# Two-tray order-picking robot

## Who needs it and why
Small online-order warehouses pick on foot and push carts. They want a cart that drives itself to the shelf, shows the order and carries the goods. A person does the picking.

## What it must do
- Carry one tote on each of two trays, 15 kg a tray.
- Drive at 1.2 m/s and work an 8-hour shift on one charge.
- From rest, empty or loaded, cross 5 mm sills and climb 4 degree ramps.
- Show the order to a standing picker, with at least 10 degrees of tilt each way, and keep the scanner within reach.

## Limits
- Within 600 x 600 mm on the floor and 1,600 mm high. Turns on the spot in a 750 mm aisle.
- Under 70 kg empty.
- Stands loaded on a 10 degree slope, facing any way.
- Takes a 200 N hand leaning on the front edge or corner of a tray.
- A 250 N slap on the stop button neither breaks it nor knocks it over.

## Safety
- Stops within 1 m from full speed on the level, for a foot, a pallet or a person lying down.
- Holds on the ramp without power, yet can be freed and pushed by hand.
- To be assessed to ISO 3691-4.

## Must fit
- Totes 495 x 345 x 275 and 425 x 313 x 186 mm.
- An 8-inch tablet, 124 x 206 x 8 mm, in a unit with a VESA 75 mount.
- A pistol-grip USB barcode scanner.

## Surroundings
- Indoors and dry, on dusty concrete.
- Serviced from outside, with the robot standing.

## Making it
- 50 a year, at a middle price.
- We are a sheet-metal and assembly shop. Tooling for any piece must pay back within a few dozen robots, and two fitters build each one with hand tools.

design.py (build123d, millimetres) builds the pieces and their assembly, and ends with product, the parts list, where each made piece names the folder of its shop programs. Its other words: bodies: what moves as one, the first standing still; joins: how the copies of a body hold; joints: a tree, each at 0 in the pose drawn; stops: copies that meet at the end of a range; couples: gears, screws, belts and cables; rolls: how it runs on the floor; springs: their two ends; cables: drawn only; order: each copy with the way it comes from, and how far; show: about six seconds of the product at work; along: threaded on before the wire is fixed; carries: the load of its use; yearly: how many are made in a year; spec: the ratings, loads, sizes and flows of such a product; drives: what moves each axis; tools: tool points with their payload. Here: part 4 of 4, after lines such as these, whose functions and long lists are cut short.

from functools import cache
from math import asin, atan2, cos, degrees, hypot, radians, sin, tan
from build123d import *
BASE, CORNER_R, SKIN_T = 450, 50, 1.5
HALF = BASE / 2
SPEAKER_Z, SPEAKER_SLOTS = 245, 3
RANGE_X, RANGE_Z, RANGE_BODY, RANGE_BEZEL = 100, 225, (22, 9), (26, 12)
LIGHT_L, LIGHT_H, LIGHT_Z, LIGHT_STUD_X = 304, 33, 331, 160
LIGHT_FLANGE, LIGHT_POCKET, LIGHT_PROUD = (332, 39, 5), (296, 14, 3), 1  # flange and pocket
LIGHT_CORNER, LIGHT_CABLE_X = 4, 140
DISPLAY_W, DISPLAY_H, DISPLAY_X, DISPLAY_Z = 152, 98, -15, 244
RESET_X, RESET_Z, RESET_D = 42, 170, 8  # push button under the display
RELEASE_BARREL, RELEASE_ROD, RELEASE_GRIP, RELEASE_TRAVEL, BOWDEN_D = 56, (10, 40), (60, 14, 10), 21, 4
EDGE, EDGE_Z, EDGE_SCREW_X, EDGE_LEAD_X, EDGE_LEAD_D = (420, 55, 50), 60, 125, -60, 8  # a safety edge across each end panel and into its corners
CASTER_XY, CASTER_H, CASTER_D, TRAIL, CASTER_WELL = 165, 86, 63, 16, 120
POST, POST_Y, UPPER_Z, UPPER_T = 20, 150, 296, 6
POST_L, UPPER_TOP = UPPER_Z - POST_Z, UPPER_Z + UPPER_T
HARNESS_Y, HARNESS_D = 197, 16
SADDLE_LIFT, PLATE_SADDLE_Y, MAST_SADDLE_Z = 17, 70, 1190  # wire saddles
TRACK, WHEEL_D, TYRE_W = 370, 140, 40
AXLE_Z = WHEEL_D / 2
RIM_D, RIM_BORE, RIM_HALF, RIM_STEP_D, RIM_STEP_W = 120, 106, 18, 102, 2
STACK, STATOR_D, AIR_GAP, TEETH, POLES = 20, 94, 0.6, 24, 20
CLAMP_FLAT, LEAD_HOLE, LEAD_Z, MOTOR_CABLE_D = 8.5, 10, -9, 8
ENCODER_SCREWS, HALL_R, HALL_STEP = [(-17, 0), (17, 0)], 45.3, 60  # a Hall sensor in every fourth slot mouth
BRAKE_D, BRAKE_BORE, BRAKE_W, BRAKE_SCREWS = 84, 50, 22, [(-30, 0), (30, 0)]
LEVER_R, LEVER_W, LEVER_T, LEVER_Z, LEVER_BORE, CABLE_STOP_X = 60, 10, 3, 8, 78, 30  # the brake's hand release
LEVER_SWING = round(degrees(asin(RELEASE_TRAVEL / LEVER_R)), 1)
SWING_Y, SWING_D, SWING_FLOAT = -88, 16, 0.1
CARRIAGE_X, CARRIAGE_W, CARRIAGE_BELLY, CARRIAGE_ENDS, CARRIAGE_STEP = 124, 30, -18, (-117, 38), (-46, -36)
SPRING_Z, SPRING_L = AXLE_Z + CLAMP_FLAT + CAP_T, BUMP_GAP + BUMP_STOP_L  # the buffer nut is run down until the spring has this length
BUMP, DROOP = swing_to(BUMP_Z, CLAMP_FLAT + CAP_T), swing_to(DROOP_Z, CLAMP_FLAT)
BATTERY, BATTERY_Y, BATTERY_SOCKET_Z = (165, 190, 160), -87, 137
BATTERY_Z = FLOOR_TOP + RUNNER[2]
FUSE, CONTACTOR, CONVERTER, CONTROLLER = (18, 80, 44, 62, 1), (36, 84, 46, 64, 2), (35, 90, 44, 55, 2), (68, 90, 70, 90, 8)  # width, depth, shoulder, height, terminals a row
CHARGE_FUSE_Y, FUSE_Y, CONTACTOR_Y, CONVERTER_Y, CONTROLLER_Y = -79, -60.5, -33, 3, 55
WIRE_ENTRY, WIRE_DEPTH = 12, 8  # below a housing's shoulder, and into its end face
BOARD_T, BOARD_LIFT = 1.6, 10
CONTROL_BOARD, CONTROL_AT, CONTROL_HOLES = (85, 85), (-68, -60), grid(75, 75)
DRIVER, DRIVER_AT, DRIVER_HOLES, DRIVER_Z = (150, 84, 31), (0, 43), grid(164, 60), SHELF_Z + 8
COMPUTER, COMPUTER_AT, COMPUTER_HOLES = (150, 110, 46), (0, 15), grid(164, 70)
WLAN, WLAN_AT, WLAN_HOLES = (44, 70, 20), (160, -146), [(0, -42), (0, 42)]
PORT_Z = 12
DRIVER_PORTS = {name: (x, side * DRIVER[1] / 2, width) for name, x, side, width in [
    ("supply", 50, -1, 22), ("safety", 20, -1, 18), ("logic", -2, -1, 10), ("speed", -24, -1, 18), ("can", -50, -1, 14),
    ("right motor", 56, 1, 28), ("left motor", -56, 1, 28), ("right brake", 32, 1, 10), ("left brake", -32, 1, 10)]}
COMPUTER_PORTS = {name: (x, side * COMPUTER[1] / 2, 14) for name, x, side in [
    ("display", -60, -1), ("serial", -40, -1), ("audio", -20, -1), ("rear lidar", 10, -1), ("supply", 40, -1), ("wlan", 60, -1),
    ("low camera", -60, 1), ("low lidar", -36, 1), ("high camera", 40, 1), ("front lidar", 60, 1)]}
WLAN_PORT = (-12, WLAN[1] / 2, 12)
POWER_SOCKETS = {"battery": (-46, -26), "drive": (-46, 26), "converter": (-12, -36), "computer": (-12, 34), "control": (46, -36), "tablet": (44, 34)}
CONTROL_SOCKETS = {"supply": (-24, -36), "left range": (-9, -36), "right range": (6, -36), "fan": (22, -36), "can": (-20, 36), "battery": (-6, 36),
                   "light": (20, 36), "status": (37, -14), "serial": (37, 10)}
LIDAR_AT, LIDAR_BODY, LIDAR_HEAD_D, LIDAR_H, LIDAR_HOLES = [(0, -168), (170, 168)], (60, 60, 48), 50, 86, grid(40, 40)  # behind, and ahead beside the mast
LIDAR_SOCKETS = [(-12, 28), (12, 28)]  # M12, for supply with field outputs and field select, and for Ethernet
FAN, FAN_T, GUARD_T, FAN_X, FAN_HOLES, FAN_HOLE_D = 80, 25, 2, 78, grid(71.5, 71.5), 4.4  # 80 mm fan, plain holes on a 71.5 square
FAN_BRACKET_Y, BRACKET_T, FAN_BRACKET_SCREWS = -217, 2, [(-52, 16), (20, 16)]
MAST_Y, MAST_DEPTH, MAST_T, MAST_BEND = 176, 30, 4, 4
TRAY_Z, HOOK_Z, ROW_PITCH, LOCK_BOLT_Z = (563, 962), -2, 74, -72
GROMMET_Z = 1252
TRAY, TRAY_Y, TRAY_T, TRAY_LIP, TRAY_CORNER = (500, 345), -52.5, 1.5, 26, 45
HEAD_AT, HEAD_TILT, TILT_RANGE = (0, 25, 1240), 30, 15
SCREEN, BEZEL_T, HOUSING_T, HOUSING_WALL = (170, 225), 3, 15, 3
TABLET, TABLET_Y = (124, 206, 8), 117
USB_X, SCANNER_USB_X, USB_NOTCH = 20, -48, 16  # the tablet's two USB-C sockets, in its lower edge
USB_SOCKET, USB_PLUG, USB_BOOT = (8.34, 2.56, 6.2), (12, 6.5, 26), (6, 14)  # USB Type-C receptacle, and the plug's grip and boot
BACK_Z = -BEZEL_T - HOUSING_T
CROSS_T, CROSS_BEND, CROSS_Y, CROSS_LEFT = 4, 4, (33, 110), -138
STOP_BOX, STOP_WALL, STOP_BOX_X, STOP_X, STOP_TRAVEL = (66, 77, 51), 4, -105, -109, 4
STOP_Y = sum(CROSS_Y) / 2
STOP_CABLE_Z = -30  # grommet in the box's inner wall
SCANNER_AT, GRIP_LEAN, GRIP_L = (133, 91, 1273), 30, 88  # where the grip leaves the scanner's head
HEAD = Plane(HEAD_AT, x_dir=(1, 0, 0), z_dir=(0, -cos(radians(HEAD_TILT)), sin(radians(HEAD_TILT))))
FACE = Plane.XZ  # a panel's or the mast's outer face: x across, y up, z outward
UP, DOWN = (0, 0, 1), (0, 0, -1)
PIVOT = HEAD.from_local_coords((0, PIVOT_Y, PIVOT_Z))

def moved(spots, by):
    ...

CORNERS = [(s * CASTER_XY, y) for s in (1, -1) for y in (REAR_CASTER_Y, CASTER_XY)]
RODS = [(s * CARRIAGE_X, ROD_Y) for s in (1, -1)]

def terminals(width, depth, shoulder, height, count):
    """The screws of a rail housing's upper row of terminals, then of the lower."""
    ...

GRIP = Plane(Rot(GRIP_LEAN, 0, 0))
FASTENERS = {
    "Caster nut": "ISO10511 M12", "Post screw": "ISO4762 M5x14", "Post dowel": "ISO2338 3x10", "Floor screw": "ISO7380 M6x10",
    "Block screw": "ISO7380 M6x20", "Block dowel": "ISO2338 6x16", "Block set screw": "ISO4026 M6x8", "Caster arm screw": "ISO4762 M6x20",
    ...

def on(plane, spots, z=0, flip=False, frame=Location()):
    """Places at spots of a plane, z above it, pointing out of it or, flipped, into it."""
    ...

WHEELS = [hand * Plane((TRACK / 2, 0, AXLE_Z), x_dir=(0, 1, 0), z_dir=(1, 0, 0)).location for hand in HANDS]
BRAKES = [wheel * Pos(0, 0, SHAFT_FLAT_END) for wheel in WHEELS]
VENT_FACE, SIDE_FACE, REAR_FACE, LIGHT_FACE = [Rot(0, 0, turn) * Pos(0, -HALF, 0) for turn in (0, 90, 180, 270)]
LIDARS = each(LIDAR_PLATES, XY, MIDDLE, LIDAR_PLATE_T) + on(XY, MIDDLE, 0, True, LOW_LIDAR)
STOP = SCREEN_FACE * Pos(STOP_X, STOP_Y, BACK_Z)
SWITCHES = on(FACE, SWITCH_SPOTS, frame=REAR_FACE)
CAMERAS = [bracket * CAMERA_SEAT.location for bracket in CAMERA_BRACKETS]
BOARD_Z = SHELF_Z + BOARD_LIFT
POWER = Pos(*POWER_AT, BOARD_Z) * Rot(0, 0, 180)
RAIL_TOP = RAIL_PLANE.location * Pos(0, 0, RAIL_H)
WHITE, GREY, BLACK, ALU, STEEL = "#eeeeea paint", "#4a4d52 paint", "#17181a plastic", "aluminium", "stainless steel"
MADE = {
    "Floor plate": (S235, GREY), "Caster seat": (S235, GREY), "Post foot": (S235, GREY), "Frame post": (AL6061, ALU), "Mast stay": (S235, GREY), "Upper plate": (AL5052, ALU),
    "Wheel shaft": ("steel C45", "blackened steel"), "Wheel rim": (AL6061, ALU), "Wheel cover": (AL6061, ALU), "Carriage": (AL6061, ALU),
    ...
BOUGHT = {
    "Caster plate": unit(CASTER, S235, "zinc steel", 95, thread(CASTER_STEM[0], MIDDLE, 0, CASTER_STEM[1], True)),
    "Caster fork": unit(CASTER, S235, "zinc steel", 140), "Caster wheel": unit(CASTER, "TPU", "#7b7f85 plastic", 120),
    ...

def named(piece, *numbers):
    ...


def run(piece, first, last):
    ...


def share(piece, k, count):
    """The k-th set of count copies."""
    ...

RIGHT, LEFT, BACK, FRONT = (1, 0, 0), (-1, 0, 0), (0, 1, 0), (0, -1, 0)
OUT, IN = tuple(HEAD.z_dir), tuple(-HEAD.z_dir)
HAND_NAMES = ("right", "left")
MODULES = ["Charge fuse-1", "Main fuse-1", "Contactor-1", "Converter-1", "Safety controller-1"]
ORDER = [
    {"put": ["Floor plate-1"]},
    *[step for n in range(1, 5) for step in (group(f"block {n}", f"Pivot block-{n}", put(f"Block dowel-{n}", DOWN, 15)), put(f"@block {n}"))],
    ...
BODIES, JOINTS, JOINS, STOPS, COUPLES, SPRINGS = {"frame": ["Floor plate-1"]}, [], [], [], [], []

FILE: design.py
for k, side in enumerate(HAND_NAMES):
    n, pair, s = k + 1, (2 * k + 1, 2 * k + 2), 1 - 2 * k
    BODIES[f"{side} carriage"] = [f"{p}-{n}" for p in ("Carriage", "Clamp cap", "Caster arm", "Brake body", "Wheel shaft", "Lead bush", "Shaft plug", "Stator", "Encoder")] \
        + [name for p in ("Pivot bush", "Bearing inner ring", "Encoder screw", "Brake screw") for name in named(p, *pair)] \
        + share("Clamp screw", k, 4) + share("Caster arm screw", k, 4) + [f"Caster plate-{pair[0]}", f"Caster nut-{pair[0]}"]
    BODIES[f"{side} brake lever"] = [f"Brake lever-{n}"]
    BODIES[f"{side} wheel"] = [f"{p}-{n}" for p in ("Wheel rim", "Rotor", "Tyre", "Encoder ring", "Hub plug", "Shaft seal", "Brake disc")] + named("Wheel cover", *pair) \
        + named("Cover seal", *pair) + named("Bearing outer ring", *pair) + share("Cover screw", k, 12)
    JOINTS += [{"name": f"{side} suspension", "type": "hinge", "on": "frame", "moves": f"{side} carriage", "at": [s * CARRIAGE_X, SWING_Y, AXLE_Z], "axis": RIGHT, "range": [DROOP, BUMP]},
               {"name": f"{side} brake release", "type": "hinge", "on": f"{side} carriage", "moves": f"{side} brake lever",
                "at": (BRAKES[k] * Pos(0, 0, LEVER_Z)).position, "axis": LEFT, "range": [0, LEVER_SWING]},
               {"name": f"{side} drive", "type": "hinge", "on": f"{side} carriage", "moves": f"{side} wheel", "at": [s * TRACK / 2, 0, AXLE_Z], "axis": RIGHT}]
    JOINS += [[f"Stator-{n}", f"Wheel shaft-{n}", "glue"], [f"Lead bush-{n}", f"Wheel shaft-{n}", "press"], [f"Shaft plug-{n}", f"Wheel shaft-{n}", "press"],
              [f"Rotor-{n}", f"Wheel rim-{n}", "glue"], [f"Tyre-{n}", f"Wheel rim-{n}", "glue"],
              [f"Encoder ring-{n}", f"Wheel cover-{pair[0]}", "glue"], [f"Hub plug-{n}", f"Wheel cover-{pair[0]}", "press"], [f"Shaft seal-{n}", f"Wheel cover-{pair[1]}", "press"],
              [f"Bump stop-{n}", f"Buffer rod-{n}", "press"], [f"Droop stop-{n}", f"Buffer rod-{n}", "press"]]
    JOINS += [join for j in pair for join in ([f"Pivot bush-{j}", f"Carriage-{n}", "press"], [f"Bearing outer ring-{j}", f"Wheel cover-{j}", "press"],
                                               [f"Block dowel-{j}", f"Pivot block-{j}", "press"])]
    STOPS += [{"joint": f"{side} suspension", "at": end, "between": [f"Clamp cap-{n}", f"{stop}-{n}"]} for end, stop in [(BUMP, "Bump stop"), (DROOP, "Droop stop")]]
    SPRINGS.append({"copy": f"Preload spring-{n}", "from": [f"{side} carriage", [*RODS[k], SPRING_Z]], "to": ["frame", [*RODS[k], SPRING_Z + SPRING_L]]})
    COUPLES.append({"follows": f"{side} brake release", "drive": "release", "ratio": LEVER_SWING / RELEASE_TRAVEL, "cable": True})
for n, (x, y) in enumerate(CORNERS, 1):
    BODIES[f"caster fork {n}"], BODIES[f"caster wheel {n}"] = [f"Caster fork-{n}"], [f"Caster wheel-{n}"]
    bearer = "frame" if y > 0 else f"{HAND_NAMES[x < 0]} carriage"
    JOINTS += [{"name": f"caster swivel {n}", "type": "hinge", "on": bearer, "moves": f"caster fork {n}", "at": [x, y, CASTER_H - 9], "axis": UP},
               {"name": f"caster roll {n}", "type": "hinge", "on": f"caster fork {n}", "moves": f"caster wheel {n}", "at": [x, y - TRAIL, CASTER_D / 2], "axis": RIGHT}]
BODIES["head"] = ["Crosspiece-1", "Screen housing-1", "Tablet-1", "Bezel-1", "Stop box-1", "Stop button-1", "Panel nut-4", "Grommet-2", "Scanner holder-1", "Scanner-1",
                  *run("Head insert", 1, 10), *run("VESA insert", 1, 4), *run("Bezel screw", 1, 10), *run("VESA screw", 1, 4), *run("Holder screw", 1, 2), *run("Tablet pad", 1, 2),
                  *run("USB plug", 1, 2)]
BODIES["stop knob"], BODIES["release handle"] = ["Stop knob-1"], ["Release handle-1"]
JOINTS += [{"name": "screen tilt", "type": "hinge", "on": "frame", "moves": "head", "at": PIVOT, "axis": RIGHT, "range": [-TILT_RANGE, TILT_RANGE], "holds_by": ["Tilt screw-2", "Crosspiece-1"]},
           {"name": "stop", "type": "slide", "on": "head", "moves": "stop knob", "at": STOP.position, "axis": IN, "range": [0, STOP_TRAVEL], "holds_by": ["Stop button-1", "Stop knob-1"]},
           {"name": "release", "type": "slide", "on": "frame", "moves": "release handle", "at": SWITCHES[2].position, "axis": BACK, "range": [0, RELEASE_TRAVEL],
            "holds_by": ["Release body-1", "Release handle-1"]}]
STOPS += [{"joint": "screen tilt", "at": end, "between": ["Tilt screw-2", "Crosspiece-1"]} for end in (-TILT_RANGE, TILT_RANGE)]
# The welds are MIG fillets on the foot, short TIG fillets on panel brackets, spine and tray arms, and TIG seams, dressed flush, at the mast's rib and back; their beads are not drawn
for names, other, how in [
        (["Mast rib-1", "Mast spine-1", "Mast back-1"], "Mast-1", "weld"), (["Wire saddle-1"], "Upper plate-1", "glue"), (["Wire saddle-2"], "Mast-1", "glue"),
        (run("Panel bracket", 1, 2), "Vent panel-1", "weld"), (run("Panel bracket", 3, 4), "Rear panel-1", "weld"),
        *[([f"Post dowel-{n}"], f"Frame post-{n}", "press") for n in range(1, 5)], *[([f"Tray arm-{n}"], f"Hook plate-{n}", "weld") for n in (1, 2)],
        (["Battery pad-1"], "Battery gate-1", "glue"), (run("Tablet pad", 1, 2), "Screen housing-1", "glue"), (run("Tilt nut", 1, 4), "Head bracket-1", "press"),
        (run("Board standoff", 1, 8) + run("Driver standoff", 1, 4) + run("Rail nut", 1, 2), "Shelf-1", "press"), (run("Mast standoff", 1, 6), "Mast-1", "press"),
        (run("Panel stud", 1, 6), "Light panel-1", "press"), (run("Bracket nut", 1, 4), "Lidar bracket-1", "press"), (run("USB plug", 1, 2), "Tablet-1", "press"),
        (run("Panel stud", 7, 10), "Rear panel-1", "press"), (share("Tray stud", 0, 8), "Tray-1", "press"), (share("Tray stud", 1, 8), "Tray-2", "press"),
        (run("Head insert", 1, 6) + run("VESA insert", 1, 4), "Screen housing-1", "press"), (run("Head insert", 7, 10), "Stop box-1", "press"),
        (MODULES + run("End clamp", 1, 2), "Rail-1", "snap"), (run("Range sensor", 1, 2), "Vent panel-1", "snap"), (["Reset button-1"], "Light panel-1", "snap"),
        (["Harness bush-1"], "Foot base-1", "press"), (["Grommet-1"], "Mast-1", "snap"), (["Grommet-2"], "Stop box-1", "snap"),
        (["LED strip-1"], "Light back-1", "glue"), (run("Camera window", 1, 2), "Rear panel-1", "glue"),
        (["Foot upright-1", *run("Foot gusset", 1, 2)], "Foot base-1", "weld"), (run("Foot gusset", 1, 2), "Foot upright-1", "weld"),
        (["Lower tote-1"], "Tray-1", "rests"), (["Upper tote-1"], "Tray-2", "rests"), (["Scanner-1"], "Scanner holder-1", "rests")]:
    JOINS += [[name, other, how] for name in names]

# Supply rails
#   25.6 V, 40 A: battery, main fuse, main switch, power board (6 mm2, XT60 plug).
#   29.2 V, 10 A: charge socket, 16 A charge fuse, the pack's charge port, which its BMS keeps dead until a charger is on it.
#   25.6 V drive, 30 A fuse, 20 A peak: power board (XT60 socket), contactor, the servo driver's power stage with soft start (4 mm2).
#     The driver feeds both brakes at 24 V, 0.7 A each to lift.
#   25.6 V logic, 5 A fuse (VH plugs): computer 1.5 A; the 24 V converter on the rail, 1.1 A; the power board's two converters.
#   24 V regulated, 1.5 A, whatever the pack's 20 to 29.2 V: safety controller 4 W, and through its terminals the contactor's coil 3 W and three lidars 12 W;
#     the driver's logic 5 W, which keeps its CAN node, both encoders and the Hall sensors alive while the contactor is open.
#   12 V, 3 A converter (XH plug): control board, which fuses and switches the light bar (0.35 A) and the fan (0.17 A) and makes its own 5 V and 3.3 V.
#   5 V, 3 A converter (Micro-Fit plug): tablet, and the scanner on its second socket, 2 A.
# Each motor: an 8 mm screened cable from its driver channel through the hollow shaft, with three 1.5 mm2 phases (15 A peak) and seven lines for encoder and Hall sensors.
# Each brake: its own lead from the driver. Springs apply it at standstill after a safety stop, and at once if the supply fails.
#   The handle on the mast face lifts both by Bowden cables, with or without power, and the robot then rolls by hand.
# Safety controller. In: stop button, reset button, the field outputs of three lidars, both safety edges, the charge plug's pilot loop, the release handle's switch,
#   the contactor's mirror contact, and from the driver the direction asked for and each wheel's encoder and Hall signals, which it checks against each other.
#   Out: three field select lines to the lidars; ramp stop, creep limit, STO and brake enable to the driver; the contactor's coil; status to the control board.
# Fields follow measured speed and direction: 1.1 m ahead at 1.2 m/s, 0.5 m at 0.6 m/s, and at up to 0.3 m/s 0.2 m ahead or the swept corners in a turn, and 0.2 m behind at up to 0.15 m/s.
#   At standstill the set of the direction asked for is chosen, so it backs or turns away from what stopped it. A pressed edge bars all but driving away from it.
# Stop button: the same ramp, then STO, brakes and contactor, after 1.2 s at the latest; only the reset button restarts it.
#   The charge plug and the release handle also keep STO and the contactor open.
# Control board (PH plugs for signals): CAN to driver and BMS, RS-232 to the computer, 5 V and two separate I2C buses to the range sensors, the safety controller's status contact.
# Computer: Ethernet to the three lidars; USB to both depth cameras, status display and wireless module; its built-in amplifier drives the speaker with up to 3 W.
# The low lidar guards the whole way ahead, the two in the slit the sides and the way back, where the tail's edge feels what lies under their scan. The low camera sees the floor from 0.2 m on and the high one
#   the robot's whole height from 1.1 m on. It gathers speed at 0.5 m/s2, gently up a ramp, and reverses at 0.15 m/s.
# A lead of several cores is drawn as one cable, and inside the shell without its plug; a Bowden cable is drawn as thick as its sheath throughout


def cable(d, colour, *corners, radius=None):
    """A cable through corners, which it rounds. A corner is a point of the frame, or (body, point)."""
    bodies, points = zip(*[(c[0], Vector(c[1])) if isinstance(c[0], str) else ("frame", Vector(c)) for c in map(tuple, corners)])
    legs = [b - a for a, b in zip(points, points[1:])]
    ways = [leg.normalized() for leg in legs]
    wanted = [0, *[(radius or 3.5 * d) * tan(radians(a.get_angle(b) / 2)) for a, b in zip(ways, ways[1:])], 0]
    room = [min(1, 0.98 * leg.length / max(a + b, 1e-6)) for leg, a, b in zip(legs, wanted, wanted[1:])]
    through = [(bodies[0], points[0], ways[0])]
    for k in range(1, len(legs)):
        back = wanted[k] * min(room[k - 1], room[k])
        through.append((bodies[k], points[k] - ways[k - 1] * back, ways[k - 1]))
        if back > 0.01:
            through.append((bodies[k], points[k] + ways[k] * back, ways[k]))
    through.append((bodies[-1], points[-1], ways[-1]))
    return {"d": d, "finish": f"{colour} rubber", "through": [[body, list(at), list(way)] for body, at, way in through]}


def rising(at, z):
    """A terminal, and the corner above it."""
    return [at, (at[0], at[1], z)]


def power(name, z, pole=0):
    x, y = POWER_SOCKETS[name]
    return rising(tuple((POWER * Pos(x + 3.6 * pole, y, BOARD_T)).position), z)


def control(name, z):
    return rising((*moved([CONTROL_SOCKETS[name]], CONTROL_AT)[0], BOARD_Z + BOARD_T), z)


def terminal(y, size, k, z):
    """The end of a wire in a rail housing, and the corner above or below it."""
    across, along = terminals(*size)[k]
    return rising(tuple((RAIL_TOP * Pos(across, y + along, size[2] - WIRE_ENTRY)).position), z)


def controller(k, z):
    return terminal(CONTROLLER_Y, CONTROLLER, k, z)


def port(socket, at, base, y, dx=0):
    """A socket in a case's wall, and the corner ahead of it."""
    x, z = at[0] + socket[0] + dx, base + PORT_Z
    return [(x, at[1] + socket[1] + (6 if socket[1] < 0 else -6), z), (x, y, z)]


def computer(name, y):
    return port(COMPUTER_PORTS[name], COMPUTER_AT, UPPER_TOP, y)


def driver(name, y, z, dx=0):
    ends = port(DRIVER_PORTS[name], DRIVER_AT, DRIVER_Z, y, dx)
    return [(ends[0][0], y, z), *ends[::-1]]


def battery(x, y):
    z = BATTERY_Z + BATTERY_SOCKET_Z
    return [(x, BATTERY_Y - BATTERY[1] / 2 - 6, z), (x, y, z)]


def behind(place, depth, corner, dx=0, dy=0):
    """A terminal on the back of a panel unit, and the corner further in."""
    return [tuple((place * Pos(dx, dy, -z)).position) for z in (depth, corner)]


def lidar(n, k, reach):
    x, z = LIDAR_SOCKETS[k]
    return [tuple((LIDARS[n] * Pos(x, LIDAR_BODY[1] / 2 + 10 + y, z)).position) for y in (0, reach)]


def camera(k):
    """The corner beside a camera, and the socket in its outer end."""
    return [tuple((CAMERAS[k] * Pos(x, 0, 12.5)).position) for x in (66, 45)]

def up_the_mast(s):
    """Through the saddle and the harness bush, and along side s of the spine."""
    x, wide, z = 2.3 * s, 5 * s, UPPER_Z - SADDLE_LIFT
    return [(x, PLATE_SADDLE_Y - 20, z), (x, HARNESS_Y, z), (x, HARNESS_Y, 340), (wide, HARNESS_Y, 420), (wide, HARNESS_Y, 1020), (x, HARNESS_Y, 1150),
            (x, HARNESS_Y, GROMMET_Z), (x, MAST_Y - 26, GROMMET_Z)]


def head(x, y, z):
    return "head", HEAD.from_local_coords((x, y, z))


def wheel_cables(k):
    """Motor cable, brake lead and release cable leave the rocker in bows that take up its swing. In the wheel the phases, the encoder's lead and the Hall lead part."""
    s, side = 1 - 2 * k, HAND_NAMES[k]
    arm = lambda x, y, z: (f"{side} carriage", (s * x, y, z))
    inside = lambda x, y, z: (f"{side} carriage", (WHEELS[k] * Pos(x, y, z)).position)
    split, board, coil, hall = -RIM_HALF - 8, STACK / 2 + BOARD_T, CARRIAGE_X + CARRIAGE_W / 2 + 3, radians(180 / TEETH + HALL_STEP)
    radial = lambda r, z: inside(r * cos(hall), r * sin(hall), z)
    lever, eye = CARRIAGE_X + CARRIAGE_W / 2 + LEVER_Z + LEVER_T / 2, AXLE_Z + LEVER_R
    rod, barrel, bow = (tuple((SWITCHES[2] * Pos(-s * (BOWDEN_D / 2 + 0.5), 0, -z)).position) for z in (RELEASE_ROD[1], RELEASE_BARREL, 145 - 15 * k))
    return [cable(MOTOR_CABLE_D, "black", inside(0, 0, split), arm(82, 0, AXLE_Z), arm(82, 52, AXLE_Z + 14), (s * 74, 122, 135),
                  *port(DRIVER_PORTS[f"{side} motor"], DRIVER_AT, DRIVER_Z, 122)[::-1], radius=25),
            cable(4, "grey", arm(coil, 0, AXLE_Z + BRAKE_D / 2), arm(coil, 0, 130), arm(100, 22, 132), (s * 70, 36, 142), (s * 34, 56, 176), *driver(f"{side} brake", 104, 180)),
            cable(BOWDEN_D, "black", (f"{side} brake lever", (s * lever, LEVER_W / 2, eye)), arm(lever, CABLE_STOP_X + 4, eye), arm(lever, 90 - 20 * k, eye),
                  bow, barrel, ("release handle", rod), radius=40),
            *[cable(2.4, colour, inside(x, 1.2, split), inside(x, 1.2, LEAD_Z - 1.2), inside(x, 27, LEAD_Z - 1.2), radius=7.5) for x, colour in [(-2.45, "yellow"), (0, "green"), (2.45, "blue")]],
            cable(3, "grey", inside(0, -1.7, split), inside(0, -1.7, LEAD_Z + 1.7), inside(0, 22, LEAD_Z + 1.7), inside(0, 22, board), radius=9.5),
            cable(1.2, "grey", radial(26.5, board), radial(26.5, RIM_HALF - 2), radial(HALL_R, RIM_HALF - 2), radial(HALL_R, STACK / 2))]


def boot(beyond):
    """A point beyond the end of the scanner's grip."""
    return "head", Vector(SCANNER_AT) - GRIP.z_dir * (GRIP_L + beyond)


STOP_LEAD_Z, USB_Y, USB_Z = BACK_Z - CROSS_T + STOP_CABLE_Z, TABLET_Y - TABLET[1] / 2 - USB_PLUG[2] - USB_BOOT[1], -BEZEL_T - TABLET[2] / 2
RESET, EDGE_LEAD, TAIL_LEAD = (on(FACE, [spot], frame=face)[0] for spot, face in [
    ((RESET_X, RESET_Z), LIGHT_FACE), ((EDGE_LEAD_X, EDGE_Z), REAR_FACE), ((-EDGE_LEAD_X, EDGE_Z), VENT_FACE)])
CABLES = [
    # battery, switch and drive supply
    cable(5, "red", *battery(7, -211), (135, -211, 183), (184, -125, 291), (180, -92, 291), *terminal(FUSE_Y, FUSE, 0, 291)[::-1]),
    cable(5, "red", *terminal(FUSE_Y, FUSE, 1, 172), (110, FUSE_Y, 172), (112, 0, 196), (112, 112, 196), *behind(SWITCHES[0], 36, 70, -4)[::-1]),
    cable(5, "red", *power("battery", 258, 1), (86, 112, 258), *behind(SWITCHES[0], 36, 80, 4)[::-1]),
    cable(5, "black", *battery(-7, -218), (50, -218, 183), (122, -216, 205), (122, -125, 222), (112, -125, 268), *power("battery", 268, -1)[::-1]),
    cable(5, "black", *battery(21, -204), (128, -204, 183), (160, -125, 290), *terminal(CHARGE_FUSE_Y, FUSE, 0, 290)[::-1]),
    cable(5, "black", *terminal(CHARGE_FUSE_Y, FUSE, 1, 172), (98, CHARGE_FUSE_Y, 172), (98, -30, 206), (114, 15, 207), (114, 118, 207), *behind(SWITCHES[1], 26, 70, 3)[::-1]),
    cable(4, "red", *power("drive", 288, 1), *terminal(CONTACTOR_Y, CONTACTOR, 0, 288)[::-1]),
    cable(4, "red", *terminal(CONTACTOR_Y, CONTACTOR, 1, 288), *driver("supply", -11, 278, 5)),
    cable(4, "black", *power("drive", 262, -1), (45, -50, 262), *driver("supply", -11, 262, -5)),
    *wheel_cables(0), *wheel_cables(1),
    # regulated 24 V
    cable(3, "grey", *power("converter", 290), *terminal(CONVERTER_Y, CONVERTER, 0, 290)[::-1]),
    cable(3, "grey", *terminal(CONVERTER_Y, CONVERTER, 1, 288), *driver("logic", -11, 288)),
    cable(3, "grey", *terminal(CONVERTER_Y, CONVERTER, 3, 170), *controller(9, 170)[::-1]),
    # safety controller
    cable(3, "grey", *controller(8, 170), *terminal(CONTACTOR_Y, CONTACTOR, 3, 170)[::-1]),
    cable(4, "grey", *controller(0, 291), (100, 24, 278), *driver("safety", -11, 272)),
    cable(4, "grey", *controller(1, 291), (60, 34, 284), *driver("speed", -11, 282)),
    cable(3, "grey", *controller(2, 290), (-50, 30, 290), (-48, -50, 290), *control("status", 280)[::-1]),
    cable(5, "black", *lidar(0, 0, 40), (60, -80, 350), (150, -40, 345), *controller(3, 335)[::-1]),
    *[cable(2, colour, *behind(RESET, 16, 27, dx), (-198, -RESET_X - dx, 292), (-100 + dx, 52 - dx, 292), (120, 56 - dx, 292), *controller(k, 292)[::-1])
      for dx, k, colour in [(-1.5, 5, "red"), (1.5, 4, "blue")]],
    cable(4, "black", *controller(6, 291), (100, 66, 272), (50, 40, 266), (-14, 12, 268), *up_the_mast(-1), (-5, 125, 1235), head(-35, STOP_Y, STOP_LEAD_Z), head(STOP_X + 11, STOP_Y, STOP_LEAD_Z)),
    cable(5, "black", *lidar(1, 0, 42), *controller(7, 320)[::-1]),
    cable(3, "grey", *behind(SWITCHES[2], RELEASE_BARREL, 140, 0, 7), (-50, 84, 190), (60, 84, 190), (106, 62, 176), (135, 55, 174), *controller(12, 172)[::-1]),
    cable(5, "black", *lidar(2, 1, 122), (112, 70, 169), *controller(13, 169)[::-1]),
    cable(3, "grey", *behind(EDGE_LEAD, 5, 45), (58, 180, 110), (100, 125, 140), (170, 118, 168), *controller(14, 168)[::-1]),
    cable(3, "grey", *behind(TAIL_LEAD, 5, 17), (95, -205, 130), (194, -122, 163), (196, 24, 163), *controller(10, 163)[::-1]),
    cable(3, "grey", *behind(SWITCHES[1], 26, 60, -4), (185, 125, 170), *controller(15, 173)[::-1]),
    # head
    cable(4, "black", *power("tablet", 268), *up_the_mast(1), (24, 102, 1236), (26, 42, 1150), head(USB_X, -44, USB_Z), head(USB_X, USB_Y, USB_Z)),
    cable(4, "black", boot(12), boot(30), (60, 152, 1084), (34, 150, 1022), (24, 130, 972), (56, 162, 998), (88, 162, 1014), (130, 162, 994), (172, 140, 968), (95, 134, 1048), (14, 124, 1138),
          (-28, 54, 1180), head(SCANNER_USB_X, -50, USB_Z), head(SCANNER_USB_X, USB_Y, USB_Z), radius=60),
    # computer
    cable(4, "black", *power("computer", 272), (40, -70, 290), *computer("supply", -70)[::-1]),
    cable(5, "blue", *computer("rear lidar", -62), *lidar(0, 1, 24)[::-1]),
    cable(5, "blue", *computer("front lidar", 88), (125, 88, 337), *lidar(1, 1, 36)[::-1]),
    cable(5, "blue", *computer("low lidar", 92), (-100, 100, 324), (-134, 68, 322), (-134, 68, 160), *lidar(2, 0, 124)[::-1]),
    cable(4, "black", *computer("low camera", 86), (-150, 80, 314), (-150, 80, 270), *camera(0)),
    cable(4, "black", *computer("high camera", 96), (142, 100, 314), (142, 100, 284), *camera(1)),
    cable(3, "grey", *control("serial", 262), (-40, -72, 280), *computer("serial", -72)[::-1]),
    cable(3, "black", *computer("wlan", -62), *port(WLAN_PORT, WLAN_AT, UPPER_TOP, -62)[::-1]),
    cable(3, "black", *computer("display", -57), (-148, -57, 314), (-148, -57, 255), (-180, -DISPLAY_X, DISPLAY_Z), (SKIN_T + 14 - HALF, -DISPLAY_X, DISPLAY_Z)),
    cable(3, "black", *computer("audio", -75), (-20, -75, 284), (-20, -110, 284), (0, -170, 284), (0, -170, SPEAKER_Z), (0, FAN_BRACKET_Y + BRACKET_T + 20, SPEAKER_Z)),
    # control board
    cable(3, "black", *power("control", 243), (-18, -76, 243), *control("supply", 243)[::-1]),
    cable(3, "green", *control("can", 256), *driver("can", -9, 256)),
    cable(3, "green", *battery(-21, -202), (-125, -202, 183), (-125, -130, 244), (-125, -24, 244), *control("battery", 262)[::-1]),
    cable(3, "grey", *control("left range", 244), (-77, -130, 244), (-RANGE_X, -178, RANGE_Z), (-RANGE_X, 18 - HALF, RANGE_Z)),
    cable(3, "grey", *control("right range", 244), (-62, -130, 244), (RANGE_X, -150, RANGE_Z), (RANGE_X, 18 - HALF, RANGE_Z)),
    cable(3, "black", *control("fan", 255), (-46, -122, 255), (112, -160, 278), (112, FAN_BRACKET_Y + BRACKET_T + FAN_T, 278)),
    cable(3, "black", *control("light", 278), (-135, -24, 278), (-135, -24, LIGHT_Z), (-190, -24, LIGHT_Z), (-190, -LIGHT_CABLE_X, LIGHT_Z), (SKIN_T + LIGHT_FLANGE[2] - HALF, -LIGHT_CABLE_X, LIGHT_Z))]

PAYLOAD, TOP_SPEED = 15, 1200  # kg a tray and mm/s

product = {
    "name": "Two-tray order-picking mobile robot",
    "yearly": 50,
    "pieces": {**{name: {"folder": name.lower().replace(" ", "_"), "material": material, "finish": finish} for name, (material, finish) in MADE.items()},
               **BOUGHT, **{name: {"bought": size, "finish": "brass" if "INSERT" in size else "zinc steel"} for name, size in FASTENERS.items()},
               "Tray stud": {"bought": FASTENERS["Tray stud"], "material": "stainless steel 420", "finish": STEEL}},  # hardened, to clinch in stainless sheet
    "bodies": BODIES, "joins": JOINS, "joints": JOINTS, "stops": STOPS, "couples": COUPLES, "springs": SPRINGS, "cables": CABLES, "order": ORDER,
    "drives": [{"joint": f"{side} drive", "by": [f"Stator-{n}", f"Rotor-{n}"], "rated": 5, "peak": 12, "speed": round(degrees(TOP_SPEED / AXLE_Z)), "brake": True}
               for n, side in enumerate(HAND_NAMES, 1)],
    "rolls": {"along": BACK, "wheels": [[f"{side} drive", f"Tyre-{n}"] for n, side in enumerate(HAND_NAMES, 1)] + [[f"caster roll {n}", f"Caster wheel-{n}"] for n in range(1, 5)]},
    "tools": [{"on": f"Tray-{n}", "at": [0, TRAY_Y, z + TRAY_T], "payload_kg": PAYLOAD} for n, z in enumerate(TRAY_Z, 1)],
    "carries": [{"on": [f"Tray-{n}"], "newtons": PAYLOAD * 10} for n in (1, 2)],
    "show": [{"light": True, "seconds": 0.2}, {"move": {"roll": 600}, "seconds": 1.8},
             {"move": {"screen tilt": -TILT_RANGE}, "seconds": 0.6}, {"move": {"screen tilt": 0}, "seconds": 0.5},
             {"move": {f"caster swivel {n}": 180 for n in range(1, 5)}, "seconds": 0.5}, {"move": {"roll": 0}, "seconds": 1.8},
             {"move": {"stop": STOP_TRAVEL}, "seconds": 0.3}, {"move": {"release": RELEASE_TRAVEL}, "seconds": 0.4}],
    "spec": {"size": [506, 560, 1435], "grams": 55000, "volts": 25.6, "watts": 80, "run_hours": 8, "mates": [["Screen housing-1", "VESA 75"]],
             "loads": [{"on": "Crosspiece-1", "newtons": 250, "way": IN, "at": STOP.position},  # a slap on the stop button
                       {"on": "Tray-2", "newtons": 200, "way": DOWN, "at": [0, TRAY_Y - TRAY[1] / 2 + 10, TRAY_Z[1] + TRAY_T]},  # a hand leaning on the tray
                       {"on": "Tray-1", "newtons": 200, "way": DOWN, "at": [200, TRAY_Y - TRAY[1] / 2 + 10, TRAY_Z[0] + TRAY_T]}]}}  # and on a corner
